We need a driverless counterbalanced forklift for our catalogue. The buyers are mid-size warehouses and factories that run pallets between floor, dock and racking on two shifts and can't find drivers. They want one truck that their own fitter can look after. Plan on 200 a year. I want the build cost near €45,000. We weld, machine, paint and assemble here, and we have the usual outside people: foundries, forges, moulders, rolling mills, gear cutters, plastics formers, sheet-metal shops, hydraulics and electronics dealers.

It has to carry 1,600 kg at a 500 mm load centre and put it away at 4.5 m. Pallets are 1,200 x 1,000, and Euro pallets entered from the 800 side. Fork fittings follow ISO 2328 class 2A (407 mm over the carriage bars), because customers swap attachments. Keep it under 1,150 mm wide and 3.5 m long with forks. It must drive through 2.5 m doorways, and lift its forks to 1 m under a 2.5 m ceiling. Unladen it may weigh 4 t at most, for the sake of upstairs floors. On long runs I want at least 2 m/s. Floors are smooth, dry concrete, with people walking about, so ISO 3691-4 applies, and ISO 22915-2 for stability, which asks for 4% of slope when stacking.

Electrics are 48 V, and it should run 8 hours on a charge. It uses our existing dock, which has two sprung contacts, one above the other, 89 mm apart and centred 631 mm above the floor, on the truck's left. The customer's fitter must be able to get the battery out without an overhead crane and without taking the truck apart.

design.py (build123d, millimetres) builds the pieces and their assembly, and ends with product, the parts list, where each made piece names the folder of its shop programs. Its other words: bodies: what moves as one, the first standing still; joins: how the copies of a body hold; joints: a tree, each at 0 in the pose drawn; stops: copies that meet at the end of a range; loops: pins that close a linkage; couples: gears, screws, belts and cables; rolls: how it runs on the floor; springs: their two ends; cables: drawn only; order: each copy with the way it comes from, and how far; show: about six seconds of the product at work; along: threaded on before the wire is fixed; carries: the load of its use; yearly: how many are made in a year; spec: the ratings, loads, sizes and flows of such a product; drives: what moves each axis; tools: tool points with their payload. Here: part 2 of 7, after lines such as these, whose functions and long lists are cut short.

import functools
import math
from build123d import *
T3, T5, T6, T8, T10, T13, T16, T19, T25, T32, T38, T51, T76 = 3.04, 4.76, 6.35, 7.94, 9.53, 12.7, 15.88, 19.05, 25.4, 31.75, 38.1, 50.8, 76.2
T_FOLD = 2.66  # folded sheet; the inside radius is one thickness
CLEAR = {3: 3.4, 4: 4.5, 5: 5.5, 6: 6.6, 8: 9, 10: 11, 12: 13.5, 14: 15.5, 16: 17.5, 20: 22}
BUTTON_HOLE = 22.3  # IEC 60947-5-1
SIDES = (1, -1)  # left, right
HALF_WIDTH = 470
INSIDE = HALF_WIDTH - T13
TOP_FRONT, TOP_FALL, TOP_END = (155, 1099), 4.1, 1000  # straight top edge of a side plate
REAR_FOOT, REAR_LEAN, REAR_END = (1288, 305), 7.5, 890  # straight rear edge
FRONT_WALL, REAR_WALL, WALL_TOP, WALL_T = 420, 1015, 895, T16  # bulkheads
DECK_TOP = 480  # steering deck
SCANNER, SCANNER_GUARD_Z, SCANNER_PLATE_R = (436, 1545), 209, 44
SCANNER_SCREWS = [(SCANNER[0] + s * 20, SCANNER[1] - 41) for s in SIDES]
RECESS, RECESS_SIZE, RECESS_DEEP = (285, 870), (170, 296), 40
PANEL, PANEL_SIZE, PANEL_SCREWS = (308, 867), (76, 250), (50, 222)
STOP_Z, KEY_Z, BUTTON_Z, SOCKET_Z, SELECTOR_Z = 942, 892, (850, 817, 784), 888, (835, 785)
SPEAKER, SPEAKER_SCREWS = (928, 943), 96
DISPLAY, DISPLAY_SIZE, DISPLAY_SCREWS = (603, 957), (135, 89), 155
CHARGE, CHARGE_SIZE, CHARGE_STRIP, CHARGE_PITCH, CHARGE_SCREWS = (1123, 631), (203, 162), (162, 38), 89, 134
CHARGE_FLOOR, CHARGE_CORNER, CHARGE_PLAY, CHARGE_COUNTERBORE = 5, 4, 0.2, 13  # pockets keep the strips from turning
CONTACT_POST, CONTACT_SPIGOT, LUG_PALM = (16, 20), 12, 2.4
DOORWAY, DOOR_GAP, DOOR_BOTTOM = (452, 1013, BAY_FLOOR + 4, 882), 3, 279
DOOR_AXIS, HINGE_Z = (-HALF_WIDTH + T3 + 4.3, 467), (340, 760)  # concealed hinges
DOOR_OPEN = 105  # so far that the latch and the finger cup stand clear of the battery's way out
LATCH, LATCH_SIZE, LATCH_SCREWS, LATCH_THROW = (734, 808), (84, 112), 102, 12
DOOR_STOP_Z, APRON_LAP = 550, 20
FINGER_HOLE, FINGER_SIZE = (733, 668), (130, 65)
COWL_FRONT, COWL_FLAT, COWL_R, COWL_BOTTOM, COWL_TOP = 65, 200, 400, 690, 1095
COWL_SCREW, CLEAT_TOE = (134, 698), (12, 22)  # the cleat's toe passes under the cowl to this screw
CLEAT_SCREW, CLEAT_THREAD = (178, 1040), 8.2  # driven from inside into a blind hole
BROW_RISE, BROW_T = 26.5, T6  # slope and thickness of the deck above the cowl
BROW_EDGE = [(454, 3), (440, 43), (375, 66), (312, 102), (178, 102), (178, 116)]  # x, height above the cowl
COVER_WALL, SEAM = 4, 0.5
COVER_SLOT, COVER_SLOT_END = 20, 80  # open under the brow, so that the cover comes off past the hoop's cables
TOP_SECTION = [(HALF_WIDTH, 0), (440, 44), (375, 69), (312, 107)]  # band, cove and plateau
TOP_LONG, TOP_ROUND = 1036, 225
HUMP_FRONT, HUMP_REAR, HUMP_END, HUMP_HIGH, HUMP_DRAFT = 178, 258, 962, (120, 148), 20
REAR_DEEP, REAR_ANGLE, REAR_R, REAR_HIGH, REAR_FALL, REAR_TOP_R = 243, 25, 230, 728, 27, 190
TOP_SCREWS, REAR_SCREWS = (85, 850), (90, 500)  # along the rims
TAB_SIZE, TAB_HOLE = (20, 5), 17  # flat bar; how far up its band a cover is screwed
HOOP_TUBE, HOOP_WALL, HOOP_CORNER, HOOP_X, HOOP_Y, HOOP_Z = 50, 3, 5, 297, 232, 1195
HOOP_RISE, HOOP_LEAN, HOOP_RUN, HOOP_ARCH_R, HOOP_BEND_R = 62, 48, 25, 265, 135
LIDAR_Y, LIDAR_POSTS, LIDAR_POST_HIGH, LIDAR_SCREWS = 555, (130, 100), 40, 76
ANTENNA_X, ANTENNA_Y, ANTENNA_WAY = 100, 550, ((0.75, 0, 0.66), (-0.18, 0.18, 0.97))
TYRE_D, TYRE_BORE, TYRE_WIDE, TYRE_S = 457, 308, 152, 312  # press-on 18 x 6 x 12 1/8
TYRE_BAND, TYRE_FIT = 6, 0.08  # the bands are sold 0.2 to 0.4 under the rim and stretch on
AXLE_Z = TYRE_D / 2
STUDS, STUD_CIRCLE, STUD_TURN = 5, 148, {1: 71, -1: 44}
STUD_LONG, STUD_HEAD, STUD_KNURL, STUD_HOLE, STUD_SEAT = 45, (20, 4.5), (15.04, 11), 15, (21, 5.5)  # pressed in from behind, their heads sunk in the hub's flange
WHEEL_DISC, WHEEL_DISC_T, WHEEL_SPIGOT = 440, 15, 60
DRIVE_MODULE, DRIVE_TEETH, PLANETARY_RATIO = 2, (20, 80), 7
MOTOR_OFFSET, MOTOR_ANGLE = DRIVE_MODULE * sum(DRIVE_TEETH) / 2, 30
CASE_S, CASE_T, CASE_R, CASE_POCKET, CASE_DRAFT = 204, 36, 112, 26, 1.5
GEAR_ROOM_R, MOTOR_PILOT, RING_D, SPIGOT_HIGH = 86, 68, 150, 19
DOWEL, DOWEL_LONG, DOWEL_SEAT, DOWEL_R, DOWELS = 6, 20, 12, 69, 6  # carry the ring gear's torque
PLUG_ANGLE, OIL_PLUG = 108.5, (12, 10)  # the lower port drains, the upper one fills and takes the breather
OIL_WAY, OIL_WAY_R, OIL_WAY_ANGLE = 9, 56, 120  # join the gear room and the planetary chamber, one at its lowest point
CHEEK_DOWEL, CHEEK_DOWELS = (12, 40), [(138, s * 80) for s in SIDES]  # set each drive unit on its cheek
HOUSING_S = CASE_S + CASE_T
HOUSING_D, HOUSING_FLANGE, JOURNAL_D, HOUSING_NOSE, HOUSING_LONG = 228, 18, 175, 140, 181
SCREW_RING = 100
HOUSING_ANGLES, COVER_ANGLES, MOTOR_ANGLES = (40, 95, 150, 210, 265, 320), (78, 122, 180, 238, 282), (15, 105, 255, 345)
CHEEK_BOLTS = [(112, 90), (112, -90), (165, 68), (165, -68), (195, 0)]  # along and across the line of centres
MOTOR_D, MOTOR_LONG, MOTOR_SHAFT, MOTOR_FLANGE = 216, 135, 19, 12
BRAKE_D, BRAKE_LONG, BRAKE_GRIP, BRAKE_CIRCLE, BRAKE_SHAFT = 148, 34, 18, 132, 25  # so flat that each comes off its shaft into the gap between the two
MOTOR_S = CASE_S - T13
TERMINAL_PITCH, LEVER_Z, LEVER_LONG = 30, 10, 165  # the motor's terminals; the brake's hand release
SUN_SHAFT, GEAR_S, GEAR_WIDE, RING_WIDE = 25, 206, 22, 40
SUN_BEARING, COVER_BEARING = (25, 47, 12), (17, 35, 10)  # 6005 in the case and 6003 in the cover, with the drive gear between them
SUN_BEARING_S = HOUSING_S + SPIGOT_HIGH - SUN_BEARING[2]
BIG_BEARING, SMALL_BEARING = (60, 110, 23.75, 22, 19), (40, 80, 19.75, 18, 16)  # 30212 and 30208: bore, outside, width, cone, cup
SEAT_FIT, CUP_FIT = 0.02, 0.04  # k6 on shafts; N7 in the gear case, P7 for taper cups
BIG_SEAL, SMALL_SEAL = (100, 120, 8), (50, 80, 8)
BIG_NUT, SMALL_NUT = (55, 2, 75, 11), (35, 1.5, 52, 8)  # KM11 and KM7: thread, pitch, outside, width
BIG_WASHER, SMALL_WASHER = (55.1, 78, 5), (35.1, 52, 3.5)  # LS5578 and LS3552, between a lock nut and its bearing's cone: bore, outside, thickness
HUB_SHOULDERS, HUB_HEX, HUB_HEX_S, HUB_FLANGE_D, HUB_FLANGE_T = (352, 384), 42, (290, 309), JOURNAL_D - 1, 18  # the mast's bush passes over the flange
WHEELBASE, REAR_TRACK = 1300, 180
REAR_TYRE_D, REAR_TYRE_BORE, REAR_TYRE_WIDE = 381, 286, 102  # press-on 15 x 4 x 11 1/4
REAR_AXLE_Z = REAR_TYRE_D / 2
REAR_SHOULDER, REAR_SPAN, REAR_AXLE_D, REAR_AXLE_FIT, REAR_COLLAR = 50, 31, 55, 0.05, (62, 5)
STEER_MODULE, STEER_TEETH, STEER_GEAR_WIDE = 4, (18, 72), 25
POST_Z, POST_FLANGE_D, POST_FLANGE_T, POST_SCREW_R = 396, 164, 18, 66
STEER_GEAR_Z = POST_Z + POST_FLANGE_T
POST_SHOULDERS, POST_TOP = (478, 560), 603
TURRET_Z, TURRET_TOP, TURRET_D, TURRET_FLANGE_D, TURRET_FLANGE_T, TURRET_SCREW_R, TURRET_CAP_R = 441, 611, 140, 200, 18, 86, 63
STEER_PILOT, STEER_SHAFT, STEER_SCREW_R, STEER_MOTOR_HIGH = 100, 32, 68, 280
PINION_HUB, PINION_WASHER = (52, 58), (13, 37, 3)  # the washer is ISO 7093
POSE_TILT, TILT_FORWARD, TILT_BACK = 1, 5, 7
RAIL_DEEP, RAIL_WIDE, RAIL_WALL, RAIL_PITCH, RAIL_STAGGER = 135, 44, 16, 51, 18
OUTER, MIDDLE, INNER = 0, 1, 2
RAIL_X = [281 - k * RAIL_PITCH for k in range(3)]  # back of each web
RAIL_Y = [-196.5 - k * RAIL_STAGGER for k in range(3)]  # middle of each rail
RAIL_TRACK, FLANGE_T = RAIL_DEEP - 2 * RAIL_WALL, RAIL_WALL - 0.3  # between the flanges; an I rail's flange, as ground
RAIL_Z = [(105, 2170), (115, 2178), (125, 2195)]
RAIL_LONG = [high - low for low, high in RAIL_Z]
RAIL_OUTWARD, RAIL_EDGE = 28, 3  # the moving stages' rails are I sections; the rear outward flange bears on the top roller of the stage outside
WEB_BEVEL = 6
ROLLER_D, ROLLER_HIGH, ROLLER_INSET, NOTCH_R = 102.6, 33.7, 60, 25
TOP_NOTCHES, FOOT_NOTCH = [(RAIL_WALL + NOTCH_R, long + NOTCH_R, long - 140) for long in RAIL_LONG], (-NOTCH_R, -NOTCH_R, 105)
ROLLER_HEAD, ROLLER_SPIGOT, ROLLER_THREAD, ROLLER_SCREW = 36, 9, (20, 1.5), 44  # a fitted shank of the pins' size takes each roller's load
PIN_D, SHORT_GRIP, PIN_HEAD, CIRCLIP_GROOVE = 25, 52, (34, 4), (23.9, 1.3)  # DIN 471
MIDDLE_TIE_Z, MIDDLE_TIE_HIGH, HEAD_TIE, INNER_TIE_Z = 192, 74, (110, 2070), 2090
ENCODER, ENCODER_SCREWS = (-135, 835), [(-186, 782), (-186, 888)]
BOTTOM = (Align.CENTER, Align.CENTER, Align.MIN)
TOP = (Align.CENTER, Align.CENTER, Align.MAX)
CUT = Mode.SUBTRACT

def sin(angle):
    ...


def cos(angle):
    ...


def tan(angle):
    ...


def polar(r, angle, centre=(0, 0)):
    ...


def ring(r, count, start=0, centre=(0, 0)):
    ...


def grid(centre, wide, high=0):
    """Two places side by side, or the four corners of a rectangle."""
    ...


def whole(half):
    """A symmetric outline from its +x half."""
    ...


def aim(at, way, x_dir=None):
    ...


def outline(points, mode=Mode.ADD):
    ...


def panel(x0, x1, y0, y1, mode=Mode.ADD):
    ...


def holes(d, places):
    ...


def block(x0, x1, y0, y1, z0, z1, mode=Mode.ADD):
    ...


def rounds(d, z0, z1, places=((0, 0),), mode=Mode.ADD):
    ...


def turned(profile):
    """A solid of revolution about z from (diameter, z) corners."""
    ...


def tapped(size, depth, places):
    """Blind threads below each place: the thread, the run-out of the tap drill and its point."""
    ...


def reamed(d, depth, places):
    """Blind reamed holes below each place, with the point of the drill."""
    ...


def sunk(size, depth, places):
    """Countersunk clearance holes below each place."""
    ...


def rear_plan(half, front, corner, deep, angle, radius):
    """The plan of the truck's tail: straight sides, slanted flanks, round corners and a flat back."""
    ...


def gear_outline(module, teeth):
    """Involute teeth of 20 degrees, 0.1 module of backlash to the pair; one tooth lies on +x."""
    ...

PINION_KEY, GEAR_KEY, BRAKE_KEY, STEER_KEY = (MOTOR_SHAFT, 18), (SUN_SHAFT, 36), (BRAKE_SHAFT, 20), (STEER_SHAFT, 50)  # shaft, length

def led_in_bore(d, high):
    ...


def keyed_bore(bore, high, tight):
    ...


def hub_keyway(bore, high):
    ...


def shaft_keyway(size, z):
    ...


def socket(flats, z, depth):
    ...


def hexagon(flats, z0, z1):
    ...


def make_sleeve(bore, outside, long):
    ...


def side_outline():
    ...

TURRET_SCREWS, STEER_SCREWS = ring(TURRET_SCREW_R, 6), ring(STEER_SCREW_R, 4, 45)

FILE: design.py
# ================================================================ door
def make_door():
    front, rear, _, top = DOORWAY
    with BuildPart() as door:
        with BuildSketch():
            panel(front + DOOR_GAP, rear - DOOR_GAP, DOOR_BOTTOM, top - DOOR_GAP)
            with Locations(LATCH):
                RectangleRounded(LATCH_SIZE[0] + 0.6, LATCH_SIZE[1] + 0.6, 8, mode=CUT)
            with Locations(FINGER_HOLE):
                Ellipse(FINGER_SIZE[0] / 2, FINGER_SIZE[1] / 2, mode=CUT)
        extrude(amount=T3)
        sunk(4, T3, [aim((y, z, 0), (0, 0, -1)) for y, z in grid(LATCH, LATCH_SCREWS)])
    return door.part


def make_door_apron():
    """Set back behind the door's lower edge, it closes the doorway down to the battery's slides."""
    front, rear, sill, _ = DOORWAY
    with BuildPart() as apron:
        block(front + DOOR_GAP, rear - DOOR_GAP, sill + DOOR_GAP, DOOR_BOTTOM + APRON_LAP, 0, T3)
    return apron.part


def make_door_stop():
    with BuildPart() as stop:
        block(0, 9, 0, 60, 0, T10)
    return stop.part


def make_hinge_arm():
    """The fixed half of a concealed pivot hinge; the tail of the open door lies against it."""
    r, reach = 4.3, DOOR_AXIS[1] - FRONT_WALL - WALL_T
    heel = polar(r, DOOR_OPEN - 180)
    x, y = polar(17, DOOR_OPEN - 90, heel)
    with BuildPart() as arm:
        with BuildSketch():
            Circle(r - 0.1)
            outline([heel, (x, y), (x, -reach), (x + 8, -reach), (x + 8, 8), (x, 8), (0, 4)])
        extrude(amount=30)
        rounds(4.9, 30, 56)
        rounds(6.5, 54, 57)
    return arm.part


def make_hinge_knuckle():
    with BuildPart() as knuckle:
        with BuildSketch(Plane.XY.offset(30.05)):
            Circle(4.2)
            panel(-4.3, 0, -4, 30)
            Circle(2.5, mode=CUT)
        extrude(amount=23.9)
    return knuckle.part


LATCH_BOLT, BOLT_TOP = T13 - T3 + 0.6, 20  # it slides behind the side plate


def make_latch_body():
    """The flange lies behind the door on z = 0; the bezel stands through it toward -z."""
    wide, high = LATCH_SIZE
    with BuildPart() as body:
        with BuildSketch(Plane.XY.offset(-T3 - 3)):
            RectangleRounded(wide, high, 8)
        extrude(amount=T3 + BOLT_TOP + 7)
        block(-wide / 2 - 16, wide / 2 + 16, -14, 14, 0, 6)
        rounds(4, 0, 6, grid((0, 0), LATCH_SCREWS), CUT)
        block(-28.1, 28.1, -14 - LATCH_THROW, 42, -T3 - 3, LATCH_BOLT + 0.1, CUT)
        block(-10.1, 10.1, -14 - LATCH_THROW, high, LATCH_BOLT - 0.1, BOLT_TOP + 0.1, CUT)
        block(-28, 28, -48, -32, -T3 - 3, 6, CUT)
    return body.part


def make_latch_slider():
    """The bevel lets the door be pushed shut."""
    tip = DOORWAY[3] - LATCH[1] + LATCH_THROW - 2
    with BuildPart() as slider:
        block(-28, 28, -14, 42, -T3 - 1, LATCH_BOLT)
        with BuildSketch(Plane.YZ):
            outline([(-14, LATCH_BOLT), (tip, LATCH_BOLT), (tip, LATCH_BOLT + 1), (tip - LATCH_THROW, BOLT_TOP), (-14, BOLT_TOP)])
        extrude(amount=10, both=True)
    return slider.part


def make_finger_cup():
    a, b = (v / 2 for v in FINGER_SIZE)
    with BuildPart() as cup:
        for grow, deep, mode in ((8, 2, Mode.ADD), (2, 28, Mode.ADD), (0, 26, CUT)):
            with BuildSketch():
                Ellipse(a + grow, b + grow)
            extrude(amount=deep, mode=mode)
    return cup.part


# ================================================================ cowl, brow, covers and hoop
COWL_SWEEP = math.degrees(math.asin((INSIDE - COWL_FLAT) / COWL_R))
COWL_END = COWL_FRONT + COWL_R - (COWL_R - T3) * cos(COWL_SWEEP)  # y of its inner edge
BROW = Plane((0, COWL_FRONT + 0.6, COWL_TOP), (1, 0, 0), (0, -sin(BROW_RISE), cos(BROW_RISE)))
BROW_DROP = COWL_R * (1 - cos(COWL_SWEEP)) * sin(BROW_RISE)
BROW_R = ((INSIDE - COWL_FLAT) ** 2 + BROW_DROP ** 2) / (2 * BROW_DROP) + 45
TOP_RIM = Pos(0, *TOP_FRONT) * Rot(-TOP_FALL, 0, 0)
REAR_RIM = aim((0, *REAR_FOOT), (0, cos(REAR_LEAN), sin(REAR_LEAN)), (-1, 0, 0))
BAND_LEAN = math.degrees(math.atan2(TOP_SECTION[0][0] - TOP_SECTION[1][0], TOP_SECTION[1][1]))


def make_cowl():
    with BuildPart() as cowl:
        with BuildSketch():
            with BuildLine():
                CenterArc((-COWL_FLAT, COWL_FRONT + COWL_R), COWL_R - T3, 270 - COWL_SWEEP, COWL_SWEEP)
                Line((-COWL_FLAT, COWL_FRONT + T3), (COWL_FLAT, COWL_FRONT + T3))
                CenterArc((COWL_FLAT, COWL_FRONT + COWL_R), COWL_R - T3, 270, COWL_SWEEP)
                offset(amount=T3, side=Side.RIGHT)
            make_face()
        extrude(amount=COWL_TOP - COWL_BOTTOM)
    return cowl.part


def make_cowl_cleat():
    (y, z), (side, high), back = COWL_SCREW, CLEAT_TOE, RECESS[0] - RECESS_SIZE[0] / 2 - 6
    with BuildPart() as cleat:
        with BuildSketch():
            panel(COWL_END + 0.05, back, COWL_BOTTOM - high, COWL_TOP - 25)
            panel(y - side, back, COWL_BOTTOM - high, COWL_BOTTOM - 1)
            panel(y - side, y + side, COWL_BOTTOM - high, z + side)
            holes(CLEAR[6], [CLEAT_SCREW])
            holes(5, [COWL_SCREW])
        extrude(amount=T6)
    return cleat.part


def brow_sag(x):
    return BROW_R - math.sqrt(BROW_R ** 2 - max(abs(x) - COWL_FLAT, 0) ** 2)


def brow_point(x, high):
    """Where the underside of the brow stands so high above the cowl, in the brow's own plane."""
    return x, (high + brow_sag(x) * cos(BROW_RISE)) / sin(BROW_RISE)


def brow_room(drop):
    """All that lies more than drop under the brow, in the brow's own frame."""
    with BuildPart() as room:
        with BuildSketch(Plane.XZ.offset(150)):
            with Locations((0, -BROW_R)):
                SlotCenterToCenter(2 * COWL_FLAT, 2 * (BROW_R - drop))
        extrude(amount=-1600)
    return room.part


def hoop_seat(side):
    """The place on top of the brow under the middle of a hoop leg."""
    lean = math.degrees(math.asin((HOOP_X - COWL_FLAT) / (BROW_R + BROW_T)))
    low = (BROW_R + BROW_T) * cos(lean) - BROW_R
    along = (HOOP_Y - BROW.origin.Y + low * sin(BROW_RISE)) / cos(BROW_RISE)
    return Plane(BROW.location * Pos(side * HOOP_X, along, low) * Rot(0, side * lean, 0))


def make_brow():
    band, cove_foot, cove, cove_top, step, crest = (brow_point(*p) for p in BROW_EDGE)
    front = [brow_point(x, 0) for x in (COWL_FLAT, (COWL_FLAT + band[0]) / 2, band[0])]
    with BuildSketch(Plane.XY.offset(-100)) as plan:
        with BuildLine():
            Polyline(cove_top, step, crest, (0, crest[1]), (0, 0), front[0])
            ThreePointArc(*front)
            Line(front[2], cove_foot)
            ThreePointArc(cove_foot, cove, cove_top)
        make_face()
        mirror(about=Plane.YZ)
    trim = extrude(plan.sketch, amount=200)
    skin = [face for face in (brow_room(0) & trim).faces() if face.normal_at().Z > 0.5]
    with BuildPart() as brow:
        for face in skin:
            thicken(face, amount=BROW_T)
        with Locations(*[BROW.location.inverse() * hoop_seat(s).location for s in SIDES]):
            Hole(12, BROW_T + 2)  # cable way into the hoop
    return brow.part


def creases(part):
    """The sharp edges that reach above z = 0."""
    normals = {}
    for face in part.faces():
        for edge in face.edges():
            normals.setdefault(edge, []).append(face.normal_at(edge @ 0.5))
    return [edge for edge, ways in normals.items() if ways[0].get_angle(ways[-1]) > 5 and edge.bounding_box().max.Z > 0]


@functools.cache
def top_body(wall):
    """The top cover as a solid, less wall on every face; its rim lies on z = 0."""
    rim, band, cove, plateau = TOP_SECTION
    below = (rim[0] + 20 * tan(BAND_LEAN), -20)
    with BuildPart() as body:
        with BuildSketch(Plane.XZ.offset(120)) as section:
            with BuildLine():
                Polyline(plateau, (0, plateau[1]), (0, -20), below, band)
                ThreePointArc(band, cove, plateau)
            make_face()
            mirror(about=Plane.YZ)
            fillet([v for v in section.vertices() if v.Y > 0 and abs(v.X) > 1], 20)
            if wall:
                offset(amount=-wall)
        extrude(amount=-1300)
        centre = (TOP_LONG - TOP_ROUND * cos(30), -TOP_ROUND * sin(30))
        with BuildSketch(Plane.YZ):
            with Locations(centre):
                Circle(TOP_ROUND - wall)
            panel(-120, centre[0], -20, centre[1] + TOP_ROUND - wall)
        extrude(amount=500, both=True, mode=Mode.INTERSECT)
        back = max(body.faces().filter_by(GeomType.CYLINDER), key=lambda f: f.center().Y)
        fillet([e for e in back.edges() if abs(e.center().X) > 300], 14 - wall)
        with BuildPart(mode=Mode.PRIVATE) as hump:
            slope = math.degrees(math.atan2(HUMP_HIGH[1] - HUMP_HIGH[0], HUMP_END - 140))
            with BuildSketch(Plane(Pos(0, 140, HUMP_HIGH[0]) * Rot(slope, 0, 0) * Pos(0, 0, -wall))) as plan:
                outline(whole([(HUMP_FRONT - 12, -80), (HUMP_REAR, HUMP_END - 140)]))
                fillet(plan.vertices().group_by(Axis.Y)[-1], 30)
                if wall:
                    offset(amount=-wall * (1 - sin(HUMP_DRAFT)) / cos(HUMP_DRAFT))
            extrude(amount=wall - 125, taper=-HUMP_DRAFT)
            fillet(hump.faces().sort_by(Axis.Z)[-1].edges(), 13 - wall)
        add(hump.part)
        add(TOP_RIM.inverse() * BROW.location * brow_room(1.5 + wall), mode=Mode.INTERSECT)
        fillet([e for e in creases(body.part) if e.center().Y > HOOP_Y], 6 + wall)
        fillet(creases(body.part), 11 - wall)
    return body.part


def cover_screws(lean, rows):
    """On the outside of a cover's leaning band, in the cover's own frame."""
    x, z = HALF_WIDTH - TAB_HOLE * sin(lean), TAB_HOLE * cos(lean)
    return [aim((s * x, y, z), (s * cos(lean), 0, sin(lean)), (0, s, 0)) for s in SIDES for y in rows]


def cover_tab(lean):
    """It lies behind the band; its mitred end stands on the edge of a side plate."""
    wide, thick = TAB_SIZE
    with BuildPart() as tab:
        with BuildSketch(Plane.YZ):
            outline([((COVER_WALL + thick) * tan(lean) - TAB_HOLE, 0), (10, 0), (10, thick), (COVER_WALL * tan(lean) - TAB_HOLE, thick)])
        extrude(amount=wide / 2, both=True)
        Hole(2.5)
    return tab.part


def make_top_cover_tab():
    return cover_tab(BAND_LEAN)


def make_rear_cover_tab():
    return cover_tab(REAR_ANGLE)


def make_top_cover():
    with BuildPart() as cover:
        add(top_body(0))
        split(bisect_by=Plane.XY.offset(SEAM))
        add(top_body(COVER_WALL), mode=CUT)
        with Locations(*[at * Pos(0, 0, 1) for at in cover_screws(BAND_LEAN, TOP_SCREWS)]):
            Hole(CLEAR[5] / 2, COVER_WALL + 2)
        with BuildSketch():
            with Locations(*grid((0, COVER_SLOT_END - 100), 2 * HOOP_X)):
                SlotCenterToCenter(200, COVER_SLOT, rotation=90)
        extrude(amount=HUMP_HIGH[0], mode=CUT)
    return cover.part


@functools.cache
def rear_body(wall):
    """The rear cover as a solid, less wall on every face; its rim lies on z = 0 and y points up."""
    with BuildPart() as body:
        with BuildSketch(Plane.XZ.offset(60)):
            add(rear_plan(HALF_WIDTH + 20 * tan(REAR_ANGLE), -40, -20, REAR_DEEP + 20, REAR_ANGLE, REAR_R))
            if wall:
                offset(amount=-wall)
        extrude(amount=-900)
        with BuildSketch(Plane.YZ) as profile:
            deep = REAR_DEEP + 8
            outline([(-80, -60), (REAR_HIGH + 60 * tan(REAR_FALL), -60), (REAR_HIGH - deep * tan(REAR_FALL), deep), (-80, deep)])
            fillet(profile.vertices().group_by(Axis.Y)[-1].sort_by(Axis.X)[-1], REAR_TOP_R)
            if wall:
                offset(amount=-wall)
        extrude(amount=520, both=True, mode=Mode.INTERSECT)
        crest = [e for e in body.edges() if min(v.Y for v in e.vertices()) > 300 and e.center().Z > -15 and abs(e.center().X) > 1]
        fillet(crest, 30 - wall)
    return body.part


def make_rear_cover():
    with BuildPart() as cover:
        add(rear_body(0))
        block(-600, 600, 0, 900, SEAM, 400, Mode.INTERSECT)
        add(rear_body(COVER_WALL), mode=CUT)
        with Locations(*[at * Pos(0, 0, 1) for at in cover_screws(REAR_ANGLE, REAR_SCREWS)]):
            Hole(CLEAR[5] / 2, COVER_WALL + 2)
    return cover.part


def make_corner_panel():
    """Closes the corner between the two formed covers; a glued-on part of the top cover."""
    along = (REAR_FOOT[0] - TOP_FRONT[0] - (TOP_FRONT[1] - REAR_FOOT[1]) * tan(REAR_LEAN)) / (1 - tan(TOP_FALL) * tan(REAR_LEAN)) - 0.5
    corner = (TOP_FRONT[0] + along, TOP_FRONT[1] - along * tan(TOP_FALL) + SEAM - 0.1)
    with BuildPart() as infill:
        with BuildSketch():
            outline([polar(120, 180 - TOP_FALL, corner), (corner[0] - 120, 925), (corner[0] + (corner[1] - 925) * tan(REAR_LEAN), 925), corner])
            with Locations((0.4, 0.4)):
                add(side_outline(), mode=CUT)
        extrude(amount=COVER_WALL)
    return infill.part


def hoop_path():
    """The centre line of the hoop's left half, from the foot to the crown, as (point, heading) pairs."""
    point, heading = Vector(HOOP_X, HOOP_Y, HOOP_Z), Vector(0, 0, 1)
    path = [(point, heading)]
    for feed, angle, radius, toward in ((HOOP_RISE, HOOP_LEAN, HOOP_BEND_R, Vector(0, 1, 0)), (HOOP_RUN, 90, HOOP_ARCH_R, Vector(-1, 0, 0))):
        point += heading * feed
        path.append((point, heading))
        point += heading * radius * sin(angle) + toward * radius * (1 - cos(angle))
        heading = heading * cos(angle) + toward * sin(angle)
        path.append((point, heading))
    return [*path, (Vector(0, point.Y, point.Z), heading)]


HOOP_CROWN = Plane(hoop_path()[-1][0], (1, 0, 0), (0, -cos(HOOP_LEAN), sin(HOOP_LEAN)))  # z: out of the upper face
HOOP_TOP = HOOP_CROWN.origin.Z + (HOOP_TUBE / 2 - HOOP_CORNER) * (sin(HOOP_LEAN) + cos(HOOP_LEAN)) + HOOP_CORNER
HOOP_RIDGE = HOOP_CROWN.origin.Y + (HOOP_TUBE / 2 - HOOP_CORNER) * (sin(HOOP_LEAN) - cos(HOOP_LEAN))
GLAND_SCREWS = grid((0, 0), 84)


def hoop_section():
    with BuildSketch() as section:
        RectangleRounded(HOOP_TUBE, HOOP_TUBE, HOOP_CORNER)
        RectangleRounded(HOOP_TUBE - 2 * HOOP_WALL, HOOP_TUBE - 2 * HOOP_WALL, HOOP_CORNER - HOOP_WALL, mode=CUT)
    return section.sketch


def make_hoop():
    path = hoop_path()
    with BuildPart() as hoop:
        with BuildLine() as line:
            for (a, way), (b, next_way) in zip(path, path[1:]):
                Line(a, b) if (way - next_way).length < 1e-6 else TangentArc(a, b, tangent=way)
        with BuildSketch(Plane(path[0][0])):
            add(hoop_section())
        sweep(path=line.line)
        mirror(about=Plane.YZ)
        with BuildSketch(HOOP_CROWN):
            Circle(11)
            with Locations(*GLAND_SCREWS):
                Circle(1.5)
        extrude(amount=HOOP_TUBE, mode=CUT)
    return hoop.part


def hoop_foot(side):
    """A mitred stub of the hoop's tube; its square end lies on z = 0."""
    seat = hoop_seat(side)
    with BuildPart() as foot:
        extrude(hoop_section(), amount=-80)
        split(bisect_by=Plane((0, 0, seat.origin.Z - HOOP_Z), z_dir=seat.z_dir))
    return foot.part


def make_left_hoop_foot():
    return hoop_foot(1)


def make_right_hoop_foot():
    return hoop_foot(-1)


def make_hoop_gland():
    with BuildPart() as gland:
        with BuildSketch():
            RectangleRounded(100, 38, 6)
            holes(CLEAR[3], GLAND_SCREWS)
        extrude(amount=4)
        block(-32, 32, -16, 16, 4, 10)
        Hole(11)
    return gland.part


def make_lidar_base():
    with BuildPart() as base:
        with BuildSketch():
            RectangleRounded(LIDAR_POSTS[0] + 22, LIDAR_POSTS[1] + 28, 10)
            with Locations((0, ANTENNA_Y - LIDAR_Y)):
                SlotCenterToCenter(2 * ANTENNA_X, 26)
            panel(-54, 54, -LIDAR_POSTS[1], HOOP_RIDGE - LIDAR_Y - 1, CUT)
            holes(5, grid((0, 0), *LIDAR_POSTS))
            holes(6, grid((0, ANTENNA_Y - LIDAR_Y), 2 * ANTENNA_X))
        extrude(amount=T6)
    return base.part


def make_lidar_platform():
    with BuildPart() as platform:
        with BuildSketch():
            RectangleRounded(LIDAR_POSTS[0] + 20, LIDAR_POSTS[1] + 20, 8)
            holes(CLEAR[5], grid((0, 0), *LIDAR_POSTS) + grid((0, 0), LIDAR_SCREWS, LIDAR_SCREWS))
        extrude(amount=T5)
    return platform.part


def make_lidar_post():
    with BuildPart() as post:
        hexagon(8, 0, LIDAR_POST_HIGH)
        rounds(5, -6, 0)
        rounds(5, LIDAR_POST_HIGH - 12, LIDAR_POST_HIGH, mode=CUT)
    return post.part


def make_lidar_housing():
    with BuildPart() as housing:
        with BuildSketch():
            RectangleRounded(106, 106, 14)
        extrude(amount=52, taper=4)
        fillet(housing.edges().group_by(Axis.Z)[-1], 9)
        with Locations(*[aim((x, -48, 20), (0, -1, 0)) for x in (-22, 22)]):
            Cylinder(8, 40, align=BOTTOM)  # M12 plugs: supply and Ethernet
        rounds(5, 0, 12, grid((0, 0), LIDAR_SCREWS, LIDAR_SCREWS), CUT)
    return housing.part


def make_lidar_window():
    return turned([(0, 52), (76, 52), (70, 104), (0, 104)])


def make_lidar_cap():
    return turned([(0, 104), (90, 104), (90, 108), (74, 114), (0, 114)])


def make_antenna_base():
    with BuildPart() as base:
        rounds(6, -8, 0)
        hexagon(12, 0, 5)
        with Locations((0, 0, 10)):
            Sphere(6.5)
    return base.part


def make_antenna_whip():
    """Its origin is the middle of the base's ball."""
    with BuildPart() as whip:
        add(turned([(0, 4), (9, 4), (11, 20), (10, 60), (6, 138), (0, 140)]))
        Sphere(6.5, mode=CUT)
    return whip.part


# ================================================================ controls and sensors on the body
def switch_panel(heights):
    with BuildPart() as plate:
        with BuildSketch():
            with Locations(PANEL):
                RectangleRounded(*PANEL_SIZE, 4)
            holes(BUTTON_HOLE, [(PANEL[0], z) for z in heights])
            holes(CLEAR[4], grid((PANEL[0], RECESS[1]), *PANEL_SCREWS))
        extrude(amount=T_FOLD)
    return plate.part


def make_left_switch_panel():
    return switch_panel([STOP_Z, SOCKET_Z, *SELECTOR_Z])


def make_right_switch_panel():
    return switch_panel([STOP_Z, KEY_Z, *BUTTON_Z])


def control_body(collar):
    """A 22 mm control: the collar seats on z = 0, thread and contact block lie behind."""
    return turned([(0, -42), (19, -42), (19, -20), (22, -20), (22, 0), (29, 0), (29, collar - 1.5), (26, collar), (0, collar)])


def make_stop_button_body():
    return control_body(11)


def make_stop_button_head():
    with BuildPart() as head:
        add(turned([(0, 11), (18, 11), (18, 19), (34, 19), (34, 34), (0, 34)]))
        fillet(head.edges().group_by(Axis.Z)[-1], 7)
    return head.part


def make_push_button():
    with BuildPart() as button:
        add(control_body(9))
        rounds(19, 9, 12)
    return button.part


def make_selector_switch():
    with BuildPart() as switch:
        add(control_body(10))
        block(-3.5, 3.5, -13, 13, 10, 25)
    return switch.part

def make_key_switch():
    with BuildPart() as switch:
        add(control_body(14))
        rounds(15, 14, 18)
        block(-1, 1, -4.5, 4.5, 12, 18, CUT)
    return switch.part


def make_service_socket():
    with BuildPart() as jack:
        add(control_body(8))
        block(-8, 8, -7, 7, -6, 8, CUT)
    return jack.part


def make_side_lamp():
    with BuildPart() as lamp:
        add(turned([(0, -32), (19, -32), (19, -24), (22, -24), (22, 0), (56, 0), (56, 32), (0, 32)]))
        fillet(lamp.edges().group_by(Axis.Z)[-1], 12)
    return lamp.part


def make_status_panel():
    """Its flange lies behind the side plate on z = 0; the face stands through it toward -z."""
    with BuildPart() as display:
        with BuildSketch(Plane.XY.offset(-T13 - 1)):
            RectangleRounded(*DISPLAY_SIZE, 4)
        extrude(amount=T13 + 21)
        block(-DISPLAY_SCREWS / 2 - 7, DISPLAY_SCREWS / 2 + 7, -15, 15, 0, 4)
        rounds(CLEAR[4], 0, 4, grid((0, 0), DISPLAY_SCREWS), CUT)
        with GridLocations(36, 0, 3, 1):
            block(-12, 12, -4, 26, -T13 - 1, -T13, CUT)
        with GridLocations(20, 0, 6, 1):
            rounds(10, -T13 - 1, -T13, [(0, -26)], CUT)
    return display.part


def make_speaker():
    with BuildPart() as speaker:
        add(turned([(78, 0), (86, 0), (86, 4), (46, 20), (46, 30), (0, 30), (0, 14), (30, 14)]))
        for s in SIDES:
            block(s * 41, s * (SPEAKER_SCREWS / 2 + 6), -7, 7, 0, 4)
        rounds(CLEAR[4], 0, 4, grid((0, 0), SPEAKER_SCREWS), CUT)
    return speaker.part


STRIP_CENTRES = [(0, s * CHARGE_PITCH / 2) for s in SIDES]


def make_charge_insulator():
    with BuildPart() as plate:
        with BuildSketch():
            RectangleRounded(*CHARGE_SIZE, 4)
            holes(8.2, grid((0, 0), CHARGE_SCREWS))
            holes(CONTACT_SPIGOT + 0.4, STRIP_CENTRES)
        extrude(amount=T8)
        with BuildSketch(Plane.XY.offset(CHARGE_FLOOR)):
            with Locations(*STRIP_CENTRES):
                RectangleRounded(*[v + 2 * CHARGE_PLAY for v in CHARGE_STRIP], CHARGE_CORNER)
            with Locations(*grid((0, 0), CHARGE_SCREWS)):
                Circle(CHARGE_COUNTERBORE / 2)
        extrude(amount=T8, mode=CUT)
    return plate.part


def make_charge_strip():
    with BuildPart() as strip:
        with BuildSketch():
            RectangleRounded(*CHARGE_STRIP, CHARGE_CORNER)
        extrude(amount=T6)
        sunk(8, T6, [(0, 0, T6)])
    return strip.part


def make_contact_post():
    """Its spigot reaches the strip, so that the screw clamps the cable's lug through brass alone."""
    d, long = CONTACT_POST
    return turned([(8.5, -long), (d, -long), (d, 0), (CONTACT_SPIGOT, 0), (CONTACT_SPIGOT, CHARGE_FLOOR), (8.5, CHARGE_FLOOR)])


LUG_TUBE, LUG_END = 10.6, 31


def make_cable_lug():
    """The palm lies on z = 0 and the cable leaves along x."""
    with BuildPart() as lug:
        with BuildSketch():
            Circle(8)
            panel(0, 17, -4.5, 4.5)
            Circle(4.2, mode=CUT)
        extrude(amount=LUG_PALM)
        with Locations(aim((LUG_END, 0, LUG_TUBE / 2), (1, 0, 0))):
            Cylinder(LUG_TUBE / 2, 16, align=TOP)
            Cylinder(4.1, 14, align=TOP, mode=CUT)
    return lug.part


def make_scanner_housing():
    with BuildPart() as housing:
        with BuildSketch():
            RectangleRounded(60, 60, 10)
        extrude(amount=26)
        block(-27, 27, -48, -25, 0, 5)
        rounds(CLEAR[5], 0, 5, [(x - SCANNER[0], y - SCANNER[1]) for x, y in SCANNER_SCREWS], CUT)
    return housing.part


def make_scanner_head():
    return turned([(0, 26), (52, 26), (46, 34), (50, 70), (0, 70)])


# ================================================================ drive units: z runs outward along the axle, x toward the motor
MOTOR_CENTRE = (MOTOR_OFFSET, 0)
HOUSING_SCREWS = [polar(SCREW_RING, a) for a in HOUSING_ANGLES]
COVER_SCREWS = [polar(SCREW_RING, a) for a in COVER_ANGLES]
MOTOR_SCREWS = [polar(SCREW_RING, a) for a in MOTOR_ANGLES]
RING_S, SPIGOT_D = HOUSING_S + SPIGOT_HIGH, RING_D - 0.1
RING_DOWELS, DOWEL_HOLE = ring(DOWEL_R, DOWELS), DOWEL - SEAT_FIT
COVER_DOWELS, COVER_DOWEL_HOLE = [polar(SCREW_RING, 165), (165, -30)], DOWEL + SEAT_FIT
GEAR_HUB, COVER_SEAT = SUN_BEARING_S - GEAR_S, COVER_BEARING[2] + 0.5
OIL_PORTS = [aim((*polar(CASE_R - 2, s * PLUG_ANGLE), CASE_POCKET / 2), (*polar(1, s * PLUG_ANGLE), 0)) for s in SIDES]
HUB_LAND = HUB_SHOULDERS[1] + BIG_BEARING[2]
HUB_NUT = HUB_SHOULDERS[0] - BIG_BEARING[2]
HUB_FLANGE, STUD_PLACES = WHEEL_DISC - HUB_FLANGE_T, ring(STUD_CIRCLE / 2, STUDS)


def case_outline(grow=0):
    with BuildSketch() as plan:
        with Locations((MOTOR_OFFSET / 2, 0)):
            SlotCenterToCenter(MOTOR_OFFSET, 2 * (CASE_R + grow))
    return plan.sketch


@functools.cache
def make_gear_case():
    """Open toward the motor on z = 0; the spigot on its back centres the ring gear and the axle housing."""
    top = CASE_T + SPIGOT_HIGH
    with BuildPart() as case:
        extrude(case_outline(-1), amount=CASE_T, taper=CASE_DRAFT)
        add(turned([(0, CASE_T), (SPIGOT_D, CASE_T), (SPIGOT_D, top), (0, top)]))
        rounds(2 * GEAR_ROOM_R, 0, CASE_POCKET, mode=CUT)
        rounds(MOTOR_PILOT, 0, CASE_POCKET, [MOTOR_CENTRE], CUT)
        rounds(OIL_WAY, CASE_POCKET, top, [polar(OIL_WAY_R, s * OIL_WAY_ANGLE) for s in SIDES], CUT)
        rounds(SUN_BEARING[1] - 6, 0, top, mode=CUT)
        rounds(SUN_BEARING[1] - SEAT_FIT, SUN_BEARING_S - CASE_S, top, mode=CUT)
        tapped(10, 20, [(x, y, CASE_T) for x, y in HOUSING_SCREWS])
        tapped(16, 24, [(x, y, CASE_T) for x, y in CHEEK_BOLTS])
        tapped(6, 14, [aim((x, y, 0), (0, 0, -1)) for x, y in COVER_SCREWS])
        tapped(8, 18, [aim((MOTOR_OFFSET + x, y, 0), (0, 0, -1)) for x, y in MOTOR_SCREWS])
        reamed(DOWEL_HOLE, DOWEL_SEAT, [(x, y, top) for x, y in RING_DOWELS])
        reamed(DOWEL_HOLE, DOWEL_SEAT, [aim((x, y, 0), (0, 0, -1)) for x, y in COVER_DOWELS])
        reamed(CHEEK_DOWEL[0] - SEAT_FIT, CHEEK_DOWEL[1] - T19 + 1, [(x, y, CASE_T) for x, y in CHEEK_DOWELS])
        with Locations(*[at * Pos(0, 0, 2) for at in OIL_PORTS]):
            Cylinder(OIL_PLUG[0] / 2, CASE_R - GEAR_ROOM_R + 2, align=TOP, mode=CUT)
    return case.part


def make_gear_cover():
    """The motor is centred in its face on z = 0; the other face holds the inner bearing of the sun shaft."""
    with BuildPart() as cover:
        with BuildSketch():
            add(case_outline())
            holes(MOTOR_PILOT, [MOTOR_CENTRE])
            holes(COVER_DOWEL_HOLE, COVER_DOWELS)
            holes(CLEAR[6], COVER_SCREWS)
            holes(CLEAR[8], [(MOTOR_OFFSET + x, y) for x, y in MOTOR_SCREWS])
        extrude(amount=T13)
        rounds(COVER_BEARING[1] - SEAT_FIT, T13 - COVER_SEAT, T13, mode=CUT)
    return cover.part


def make_axle_housing():
    inner, outer = (s - HOUSING_S for s in HUB_SHOULDERS)
    ring_end, seal = SPIGOT_HIGH + RING_WIDE, HOUSING_LONG - BIG_SEAL[2] - 1
    cup = BIG_BEARING[1] - CUP_FIT
    with BuildPart() as housing:
        add(turned([(RING_D + 2, 0), (HOUSING_D, 0), (HOUSING_D, HOUSING_FLANGE), (JOURNAL_D, HOUSING_FLANGE), (JOURNAL_D, 66),
                    (HOUSING_NOSE, 104), (HOUSING_NOSE, HOUSING_LONG - 1), (HOUSING_NOSE - 2, HOUSING_LONG),
                    (BIG_SEAL[1] + 1, HOUSING_LONG), (BIG_SEAL[1], HOUSING_LONG - 1), (BIG_SEAL[1], seal), (cup + 2, seal), (cup, seal - 1),
                    (cup, outer), (cup - 12, outer), (cup - 12, inner), (cup, inner), (cup, inner - 22), (cup + 6, inner - 28),
                    (cup + 6, ring_end), (RING_D, ring_end), (RING_D, 1)]))
        sunk(10, HOUSING_FLANGE, [(x, y, HOUSING_FLANGE) for x, y in HOUSING_SCREWS])
    return housing.part


def threaded_end(nut, seat, z, way):
    """Corners from a bearing seat, through a relief, to the start of a thread; what it clamps ends at z."""
    thread, pitch = nut[:2]
    return [(seat, z - way * 4), (seat - 2, z - way * 3), (thread - 1.5 * pitch, z - way * 3), (thread - 1.5 * pitch, z + way), (thread, z + way)]


def hub_blank():
    start, end = HUB_HEX_S
    thread, seat, land = BIG_NUT[0], BIG_BEARING[0] + SEAT_FIT, BIG_SEAL[0]
    flange, stub = HUB_FLANGE, HUB_HEX / cos(30) - 0.6
    profile = [(0, WHEEL_DISC + 10), (WHEEL_SPIGOT - 4, WHEEL_DISC + 10), (WHEEL_SPIGOT - 0.1, WHEEL_DISC + 8), (WHEEL_SPIGOT - 0.1, WHEEL_DISC),
               (HUB_FLANGE_D - 2, WHEEL_DISC), (HUB_FLANGE_D, WHEEL_DISC - 1), (HUB_FLANGE_D, flange), (land, flange),
               (land, HUB_LAND + 3), (land - 2, HUB_LAND + 0.5), (seat + 18, HUB_LAND + 0.5), (seat + 18, HUB_LAND), (seat, HUB_LAND),
               *threaded_end(BIG_NUT, seat, HUB_NUT, -1), (thread, end + 1.5), (thread - 3, end), (stub, end), (stub, start + 1), (stub - 2, start), (0, start)]
    return turned([(d, s - start) for d, s in profile])


def make_hub_shaft():
    start, end = HUB_HEX_S
    with BuildPart() as hub:
        add(hub_blank())
        with BuildSketch():
            Circle(BIG_NUT[0] / 2)
            RegularPolygon((HUB_HEX - 0.1) / 2, 6, major_radius=False, mode=CUT)
        extrude(amount=end - start, mode=CUT)
        rounds(STUD_HOLE, HUB_FLANGE - start, WHEEL_DISC - start, STUD_PLACES, CUT)
        rounds(STUD_SEAT[0], HUB_FLANGE - start, HUB_FLANGE + STUD_SEAT[1] - start, STUD_PLACES, CUT)
    return hub.part


def drive_wheel_profile():
    seat, face, rim = WHEEL_DISC - TYRE_S, WHEEL_DISC - TYRE_S + WHEEL_DISC_T, TYRE_BORE + TYRE_FIT
    return [(WHEEL_SPIGOT, seat + 1), (WHEEL_SPIGOT + 2, seat), (194, seat), (204, seat - 5), (228, 96), (238, 92), (270, 92), (279, 87), (286, 0),
            (rim - 4, 0), (rim, 4), (rim, TYRE_WIDE - 1), (rim - 2, TYRE_WIDE), (286, TYRE_WIDE), (281, 111), (274, 106), (258, 106), (249, 111),
            (226, face - 7), (210, face), (WHEEL_SPIGOT + 6, face), (WHEEL_SPIGOT, face - 3)]


def make_drive_wheel():
    with BuildPart() as wheel:
        add(turned(drive_wheel_profile()))
        rounds(CLEAR[14], 100, TYRE_WIDE, STUD_PLACES, CUT)
    return wheel.part


def tyre(outside, bore, wide):
    band = bore / 2 + TYRE_BAND
    with BuildPart() as rubber:
        with BuildSketch(Plane.XZ) as section:
            outline([(band, 0), (band + 2, 0), (outside / 2, 8), (outside / 2, wide - 8), (band + 2, wide), (band, wide)])
            fillet(section.vertices().group_by(Axis.X)[-1], 16)
        revolve(axis=Axis.Z)
    return rubber.part


def make_drive_tyre():
    return tyre(TYRE_D, TYRE_BORE, TYRE_WIDE)


def make_drive_tyre_band():
    return make_sleeve(TYRE_BORE, TYRE_BORE + 2 * TYRE_BAND, TYRE_WIDE)


@functools.cache
def make_drive_gear():
    with BuildPart() as gear:
        extrude(gear_outline(DRIVE_MODULE, DRIVE_TEETH[1]), amount=GEAR_WIDE)
        rounds(38, GEAR_WIDE, GEAR_HUB - 1)
        rounds(32, GEAR_HUB - 1, GEAR_HUB)
        keyed_bore(SUN_SHAFT, GEAR_HUB, SEAT_FIT)
    return gear.part


@functools.cache
def make_drive_pinion():
    with BuildPart() as gear:
        extrude(gear_outline(DRIVE_MODULE, DRIVE_TEETH[0]), amount=GEAR_WIDE + 1)
        keyed_bore(MOTOR_SHAFT, GEAR_WIDE + 1, SEAT_FIT)
    return gear.part


SUN_D = 21
PLANET_D = SUN_D * (PLANETARY_RATIO - 2) / 2


def make_planetary_ring():
    with BuildPart() as gear:
        add(make_sleeve(SUN_D + 2 * PLANET_D + 0.2, RING_D - 0.04, RING_WIDE))
        rounds(DOWEL + 0.02, 0, DOWEL_LONG / 2, RING_DOWELS, CUT)
    return gear.part


def make_planetary_carrier():
    """With its three planets; z = 0 is the inner face of the ring."""
    start, end = (s - RING_S for s in HUB_HEX_S)
    with BuildPart() as carrier:
        rounds(112, start - 2, start + 8)
        rounds(68, start, end - 0.5)
        rounds(16, 4, start, ring((SUN_D + PLANET_D) / 2, 3))
        rounds(PLANET_D - 0.1, 4, start - 3, ring((SUN_D + PLANET_D) / 2, 3))
        socket(HUB_HEX, end, end - start + 0.3)
    return carrier.part


def make_planetary_sun():
    """z = 0 is the inner face of the ring."""
    gear, cover, (journal, _, wide) = GEAR_S - RING_S, CASE_S - RING_S, COVER_BEARING
    with BuildPart() as sun:
        add(turned([(0, cover - wide), (journal - 1, cover - wide), (journal, cover - wide + 0.5), (journal, cover), (journal + 4, cover), (journal + 4, gear),
                    (SUN_SHAFT - 1, gear), (SUN_SHAFT, gear + 0.5), (SUN_SHAFT, 0), (31, 0), (31, 3), (SUN_D - 0.1, 3), (SUN_D - 0.1, 28.8), (0, 28.8)]))
        shaft_keyway(GEAR_KEY, gear + GEAR_HUB / 2)
    return sun.part


MOTOR_SHOULDER, BRAKE_KEY_Z = GEAR_S - 0.5 - MOTOR_S, -MOTOR_LONG - 14
TERMINAL_R = MOTOR_D / 2 + 10


def make_motor_stator():
    """The flange face lies on z = 0."""
    with BuildPart() as stator:
        add(turned([(25.1, 12), (MOTOR_PILOT - 2, 12), (MOTOR_PILOT - 0.04, 11), (MOTOR_PILOT - 0.04, 0), (2 * CASE_R, 0), (2 * CASE_R, -MOTOR_FLANGE),
                    (MOTOR_D, -MOTOR_FLANGE), (MOTOR_D, 8 - MOTOR_LONG), (MOTOR_D - 16, -MOTOR_LONG), (25.1, -MOTOR_LONG),
                    (25.1, 16 - MOTOR_LONG), (121, 16 - MOTOR_LONG), (121, -16), (25.1, -16)]))
        rounds(20, -MOTOR_LONG, -MOTOR_FLANGE, MOTOR_SCREWS, CUT)
        rounds(CLEAR[8], -MOTOR_FLANGE, 0, MOTOR_SCREWS, CUT)
        block(MOTOR_D / 2 - 4, MOTOR_D / 2 + 24, -14, 14, -122, -14)  # terminals U, V, W and the encoder's plug
        rounds(6, -MOTOR_LONG, 14 - MOTOR_LONG, ring(BRAKE_CIRCLE / 2, 3), CUT)
    return stator.part


def make_motor_rotor():
    with BuildPart() as rotor:
        add(turned([(0, -MOTOR_LONG - 28), (25, -MOTOR_LONG - 28), (25, 16.1 - MOTOR_LONG), (34, 16.1 - MOTOR_LONG), (34, 24 - MOTOR_LONG),
                    (120, 24 - MOTOR_LONG), (120, -24), (34, -24), (34, -16.1), (25, -16.1), (25, MOTOR_SHOULDER), (MOTOR_SHAFT, MOTOR_SHOULDER),
                    (MOTOR_SHAFT, MOTOR_SHOULDER + GEAR_WIDE), (MOTOR_SHAFT - 1, MOTOR_SHOULDER + GEAR_WIDE + 0.5), (0, MOTOR_SHOULDER + GEAR_WIDE + 0.5)]))
        shaft_keyway(PINION_KEY, MOTOR_SHOULDER + GEAR_WIDE / 2)
        shaft_keyway(BRAKE_KEY, BRAKE_KEY_Z)
    return rotor.part


def make_brake_body():
    """The face that bolts to the motor lies on z = 0."""
    with BuildPart() as brake:
        add(turned([(119, 0), (BRAKE_D, 0), (BRAKE_D, BRAKE_LONG - 2), (BRAKE_D - 4, BRAKE_LONG), (43, BRAKE_LONG), (43, 10.2), (119, 10.2)]))
        rounds(CLEAR[6], 0, BRAKE_LONG, ring(BRAKE_CIRCLE / 2, 3), CUT)
        rounds(11, BRAKE_GRIP, BRAKE_LONG, ring(BRAKE_CIRCLE / 2, 3), CUT)
    return brake.part


def make_brake_lever():
    """The hand release, a yoke on two pivots in the body; it frees the wheel for towing. The handle points along x."""
    r = BRAKE_D / 2
    with BuildPart() as lever:
        with BuildSketch():
            Circle(r + 7)
            Circle(r + 2, mode=CUT)
            panel(-r - 8, -8, -r - 8, r + 8, CUT)
        extrude(amount=5, both=True)
        with Locations(*[aim((0, s * r, 0), (0, s, 0)) for s in SIDES]):
            Cylinder(4, 4, align=BOTTOM)
        with Locations(aim((r + 4, 0, 0), (1, 0, 0))):
            add(turned([(0, 0), (8, 0), (8, LEVER_LONG - r - 30), (16, LEVER_LONG - r - 26), (16, LEVER_LONG - r - 4), (0, LEVER_LONG - r - 4)]))
    return lever.part


def make_brake_disc():
    with BuildPart() as disc:
        add(turned([(BRAKE_SHAFT + 0.04, 0.1), (116, 0.1), (116, 10.1), (42, 10.1), (42, 25), (BRAKE_SHAFT + 0.04, 25)]))
        hub_keyway(BRAKE_SHAFT, 25)
    return disc.part


# ================================================================ steering
POST_LAND = POST_SHOULDERS[0] - BIG_BEARING[2]
POST_NUT = POST_SHOULDERS[1] + BIG_BEARING[2]
POST_SCREWS = ring(POST_SCREW_R, 4, 45)
REAR_WHEEL_S = (REAR_TRACK - REAR_TYRE_WIDE) / 2
REAR_CUPS = (REAR_SHOULDER + SMALL_BEARING[2], REAR_SHOULDER + SMALL_BEARING[2] + REAR_SPAN)
REAR_NUT = REAR_CUPS[1] + SMALL_BEARING[2]
STEER_PINION_WIDE = STEER_GEAR_WIDE + 2
STEER_PINION_TOP = STEER_GEAR_Z + 0.5 + STEER_PINION_WIDE
STEER_PINION_END = STEER_PINION_TOP - PINION_HUB[1]
STEER_KEY_Z, STEER_SHAFT_END = STEER_PINION_TOP - PINION_HUB[1] / 2, STEER_PINION_END + 0.5 - DECK_TOP


def make_steering_post():
    thread, seat, land = BIG_NUT[0], BIG_BEARING[0] + SEAT_FIT, BIG_SEAL[0]
    profile = [(0, POST_Z), (POST_FLANGE_D - 2, POST_Z), (POST_FLANGE_D, POST_Z + 1), (POST_FLANGE_D, STEER_GEAR_Z), (land - 0.04, STEER_GEAR_Z),
               (land - 0.04, POST_LAND - 3), (land - 2, POST_LAND - 0.5), (seat + 18, POST_LAND - 0.5), (seat + 18, POST_LAND), (seat, POST_LAND),
               *threaded_end(BIG_NUT, seat, POST_NUT, 1), (thread, POST_TOP - 1.5), (thread - 3, POST_TOP), (0, POST_TOP)]
    with BuildPart() as post:
        add(turned([(d, z - POST_Z) for d, z in profile]))
        rounds(12, 0, POST_FLANGE_T, POST_SCREWS, CUT)
    return post.part


def make_steering_leg():
    high = POST_Z - REAR_AXLE_Z
    with BuildPart() as leg:
        with BuildSketch():
            outline(whole([(50, 0), (70, high)]))
            Circle(50)
            holes(REAR_AXLE_D - REAR_AXLE_FIT, [(0, 0)])
        extrude(amount=T51)
        chamfer(leg.faces().sort_by(Axis.Z)[-1].inner_wires()[0].edges(), 1)
    return leg.part


def make_rear_axle():
    """It is pressed in up to its collar; the seals' lands are smaller than the seat and pass through the leg untouched."""
    end, seat, land, (collar, thick), leg = REAR_NUT + SMALL_WASHER[2] + SMALL_NUT[3] + 2, SMALL_BEARING[0] + SEAT_FIT, SMALL_SEAL[0], REAR_COLLAR, T51 / 2
    half = [(land, REAR_SHOULDER - 1), (land - 1, REAR_SHOULDER), (seat, REAR_SHOULDER),
            *threaded_end(SMALL_NUT, seat, REAR_NUT, 1), (SMALL_NUT[0], end - 1.2), (SMALL_NUT[0] - 2.4, end), (0, end)]
    middle = [(land, -leg), (REAR_AXLE_D - 1, -leg), (REAR_AXLE_D, 2 - leg), (REAR_AXLE_D, leg), (collar, leg), (collar, leg + thick), (land, leg + thick)]
    return turned([*half, *[(d, -z) for d, z in reversed(half)], *middle])


def rear_wheel_profile():
    cup, rim, wide = SMALL_BEARING[1] - CUP_FIT, REAR_TYRE_BORE + TYRE_FIT, REAR_TYRE_WIDE
    inner, outer = (s - REAR_WHEEL_S for s in REAR_CUPS)
    dish = [(108, 0), (112, 38), (124, 44), (246, 44), (258, 38), (262, 0)]
    return [(cup, inner), (cup, 1), (cup + 2, 0), *dish, (rim - 4, 0), (rim, 4), (rim, wide - 1), (rim - 2, wide),
            *[(d, wide - z) for d, z in reversed(dish)], (cup + 2, wide), (cup, wide - 1), (cup, outer), (cup - 10, outer), (cup - 10, inner)]


def make_rear_wheel():
    return turned(rear_wheel_profile())


def make_rear_tyre():
    return tyre(REAR_TYRE_D, REAR_TYRE_BORE, REAR_TYRE_WIDE)


def make_rear_tyre_band():
    return make_sleeve(REAR_TYRE_BORE, REAR_TYRE_BORE + 2 * TYRE_BAND, REAR_TYRE_WIDE)


def make_hub_cap():
    """Its rubber skin is 0.35 over the bore; it lies flush with the hub."""
    d = SMALL_BEARING[1] + 0.35
    return turned([(d - 5, -8), (d - 1.5, -8), (d, -7), (d, 0), (0, 0), (0, -2.5), (d - 5, -2.5)])


def make_steering_housing():
    cup, seal = BIG_BEARING[1] - CUP_FIT, TURRET_Z + BIG_SEAL[2] + 1
    low, high = POST_SHOULDERS
    flange = DECK_TOP + TURRET_FLANGE_T
    profile = [(BIG_SEAL[1] + 1, TURRET_Z), (TURRET_D - 2, TURRET_Z), (TURRET_D, TURRET_Z + 1), (TURRET_D, DECK_TOP), (TURRET_FLANGE_D, DECK_TOP),
               (TURRET_FLANGE_D, flange), (TURRET_D + 4, flange), (TURRET_D, flange + 2), (TURRET_D, TURRET_TOP), (cup + 2, TURRET_TOP), (cup, TURRET_TOP - 1),
               (cup, high), (cup - 12, high), (cup - 12, low), (cup, low), (cup, seal + 1), (cup + 2, seal), (BIG_SEAL[1], seal), (BIG_SEAL[1], TURRET_Z + 1)]
    with BuildPart() as housing:
        add(turned([(d, z - TURRET_Z) for d, z in profile]))
        rounds(CLEAR[12], DECK_TOP - TURRET_Z, flange - TURRET_Z, TURRET_SCREWS, CUT)
        tapped(5, 10, [(x, y, TURRET_TOP - TURRET_Z) for x, y in ring(TURRET_CAP_R, 3, 90)])
    return housing.part


def make_steering_cap():
    with BuildPart() as cap:
        with BuildSketch():
            Circle(TURRET_D / 2)
            holes(22.5, [(0, 0)])
            holes(CLEAR[5], ring(TURRET_CAP_R, 3, 90))
            holes(4, grid((0, 0), 48))
        extrude(amount=T5)
    return cap.part


def make_angle_sensor():
    with BuildPart() as sensor:
        with BuildSketch():
            SlotOverall(60, 22)
            holes(CLEAR[4], grid((0, 0), 48))
        extrude(amount=4)
        rounds(36, 0, 24)
        rounds(22, -6, 0)
    return sensor.part


def make_sensor_magnet():
    return turned([(0, 0), (10, 0), (10, 5), (0, 5)])


def make_steering_gear():
    with BuildPart() as gear:
        extrude(gear_outline(STEER_MODULE, STEER_TEETH[1]), amount=STEER_GEAR_WIDE)
        led_in_bore(BIG_SEAL[0], STEER_GEAR_WIDE)
        sunk(12, STEER_GEAR_WIDE, [(x, y, STEER_GEAR_WIDE) for x, y in POST_SCREWS])
    return gear.part


def make_steering_pinion():
    """It hangs hub down."""
    hub, long = PINION_HUB
    with BuildPart() as gear:
        extrude(gear_outline(STEER_MODULE, STEER_TEETH[0]), amount=STEER_PINION_WIDE)
        rounds(hub, STEER_PINION_WIDE, long)
        keyed_bore(STEER_SHAFT, long, SEAT_FIT)
    return gear.part


def make_steering_motor():
    """The flange face lies on z = 0."""
    with BuildPart() as motor:
        add(turned([(40.1, -24), (STEER_PILOT - 2, -24), (STEER_PILOT, -23), (STEER_PILOT, 0), (154, 0), (154, 12), (115, 12), (115, 125), (104, 130),
                    (104, STEER_MOTOR_HIGH - 6), (92, STEER_MOTOR_HIGH), (0, STEER_MOTOR_HIGH), (0, 40.1), (60.2, 40.1), (60.2, 19.9), (40.1, 19.9)]))
        rounds(CLEAR[8], 0, 12, STEER_SCREWS, CUT)
    return motor.part


def make_steering_motor_shaft():
    """It ends short of the pinion's face, so that the bolt in its end draws the pinion onto the shoulder."""
    d, end, shoulder = STEER_SHAFT, STEER_SHAFT_END, STEER_PINION_TOP - DECK_TOP
    with BuildPart() as shaft:
        add(turned([(0, end + 24), (12, end + 24), (12, end), (d - 2, end), (d, end + 1), (d, shoulder), (40, shoulder), (40, 20), (60, 20), (60, 40), (0, 40)]))
        shaft_keyway(STEER_KEY, STEER_KEY_Z - DECK_TOP)
    return shaft.part


# ================================================================ mast
MAST = Pos(0, 0, AXLE_Z) * Rot(POSE_TILT, 0, 0) * Pos(0, 0, -AXLE_Z)
MIDDLE_TIE_ROWS = (MIDDLE_TIE_Z + 20, MIDDLE_TIE_Z + MIDDLE_TIE_HIGH - 20)
MIDDLE_TIE_SCREWS = [(s * (RAIL_X[MIDDLE] - RAIL_WALL / 2), z) for s in SIDES for z in MIDDLE_TIE_ROWS]


def top_roller(stage):
    return RAIL_Y[stage + 1], RAIL_Z[stage][1] - ROLLER_INSET


def foot_roller(stage):
    return RAIL_Y[stage - 1], RAIL_Z[stage][0] + ROLLER_INSET


def roller_seats(wall, places):
    mouth = ROLLER_HEAD + 2 * (wall - RAIL_WALL)
    with Locations(*places):
        add(turned([(0, 0), (mouth, 0), (PIN_D, (PIN_D - mouth) / 2), (PIN_D, -wall), (0, -wall)]), mode=CUT)


def notch(x, y, start, end):
    """A roller's way through the flange whose middle lies at x."""
    with BuildPart() as way:
        with BuildSketch(Plane.YZ.offset(x)):
            with Locations((y, (start + end) / 2)):
                SlotCenterToCenter(abs(end - start), 2 * NOTCH_R, rotation=90)
        extrude(amount=RAIL_WALL / 2, both=True)
    return way.part


def outer_rail(hand):
    """One length of rolled mast channel along z, with the back of its web on y = 0; on the left (hand 1) its front flange lies at -x."""
    with BuildPart() as rail:
        with BuildSketch():
            panel(-RAIL_DEEP / 2, RAIL_DEEP / 2, 0, RAIL_WIDE)
            panel(-RAIL_TRACK / 2, RAIL_TRACK / 2, RAIL_WALL, RAIL_WIDE, CUT)
        extrude(amount=RAIL_LONG[OUTER])
        add(notch(-hand * (RAIL_TRACK + RAIL_WALL) / 2, *TOP_NOTCHES[OUTER]), mode=CUT)
        roller_seats(RAIL_WALL, [aim((-hand * RAIL_STAGGER, 0, RAIL_LONG[OUTER] - ROLLER_INSET), (0, -1, 0))])
        if hand < 0:
            tapped(6, 12, [aim((RAIL_Y[OUTER] - y, 0, z - RAIL_Z[OUTER][0]), (0, -1, 0)) for y, z in ENCODER_SCREWS])
    return rail.part


def rail_web(stage, hand):
    """The web of an I rail, placed like the channel's; the weld metal that fills its bevels is left out"""
    with BuildPart() as web:
        with BuildSketch() as section:
            panel(-RAIL_TRACK / 2, RAIL_TRACK / 2, 0, RAIL_WALL)
            chamfer(section.vertices(), WEB_BEVEL)
        extrude(amount=RAIL_LONG[stage])
        roller_seats(RAIL_WALL, [aim((hand * RAIL_STAGGER, RAIL_WALL, ROLLER_INSET), (0, 1, 0))])
        if stage == MIDDLE:
            roller_seats(RAIL_WALL, [aim((-hand * RAIL_STAGGER, 0, RAIL_LONG[stage] - ROLLER_INSET), (0, -1, 0))])
    return web.part


def rail_flange(stage, *notches):
    """A flange of an I rail, with the tracks on both sides of the web in one piece."""
    with BuildPart() as flange:
        with BuildSketch() as section:
            panel(-FLANGE_T / 2, FLANGE_T / 2, -RAIL_OUTWARD, RAIL_WIDE)
            fillet(section.vertices(), RAIL_EDGE)
        extrude(amount=RAIL_LONG[stage])
        for place in notches:
            add(notch(0, *place), mode=CUT)
    return flange.part


def make_left_outer_rail():
    return outer_rail(1)


def make_right_outer_rail():
    return outer_rail(-1)


def make_left_middle_rail():
    return rail_web(MIDDLE, 1)


def make_right_middle_rail():
    return rail_web(MIDDLE, -1)


def make_left_inner_rail():
    return rail_web(INNER, 1)
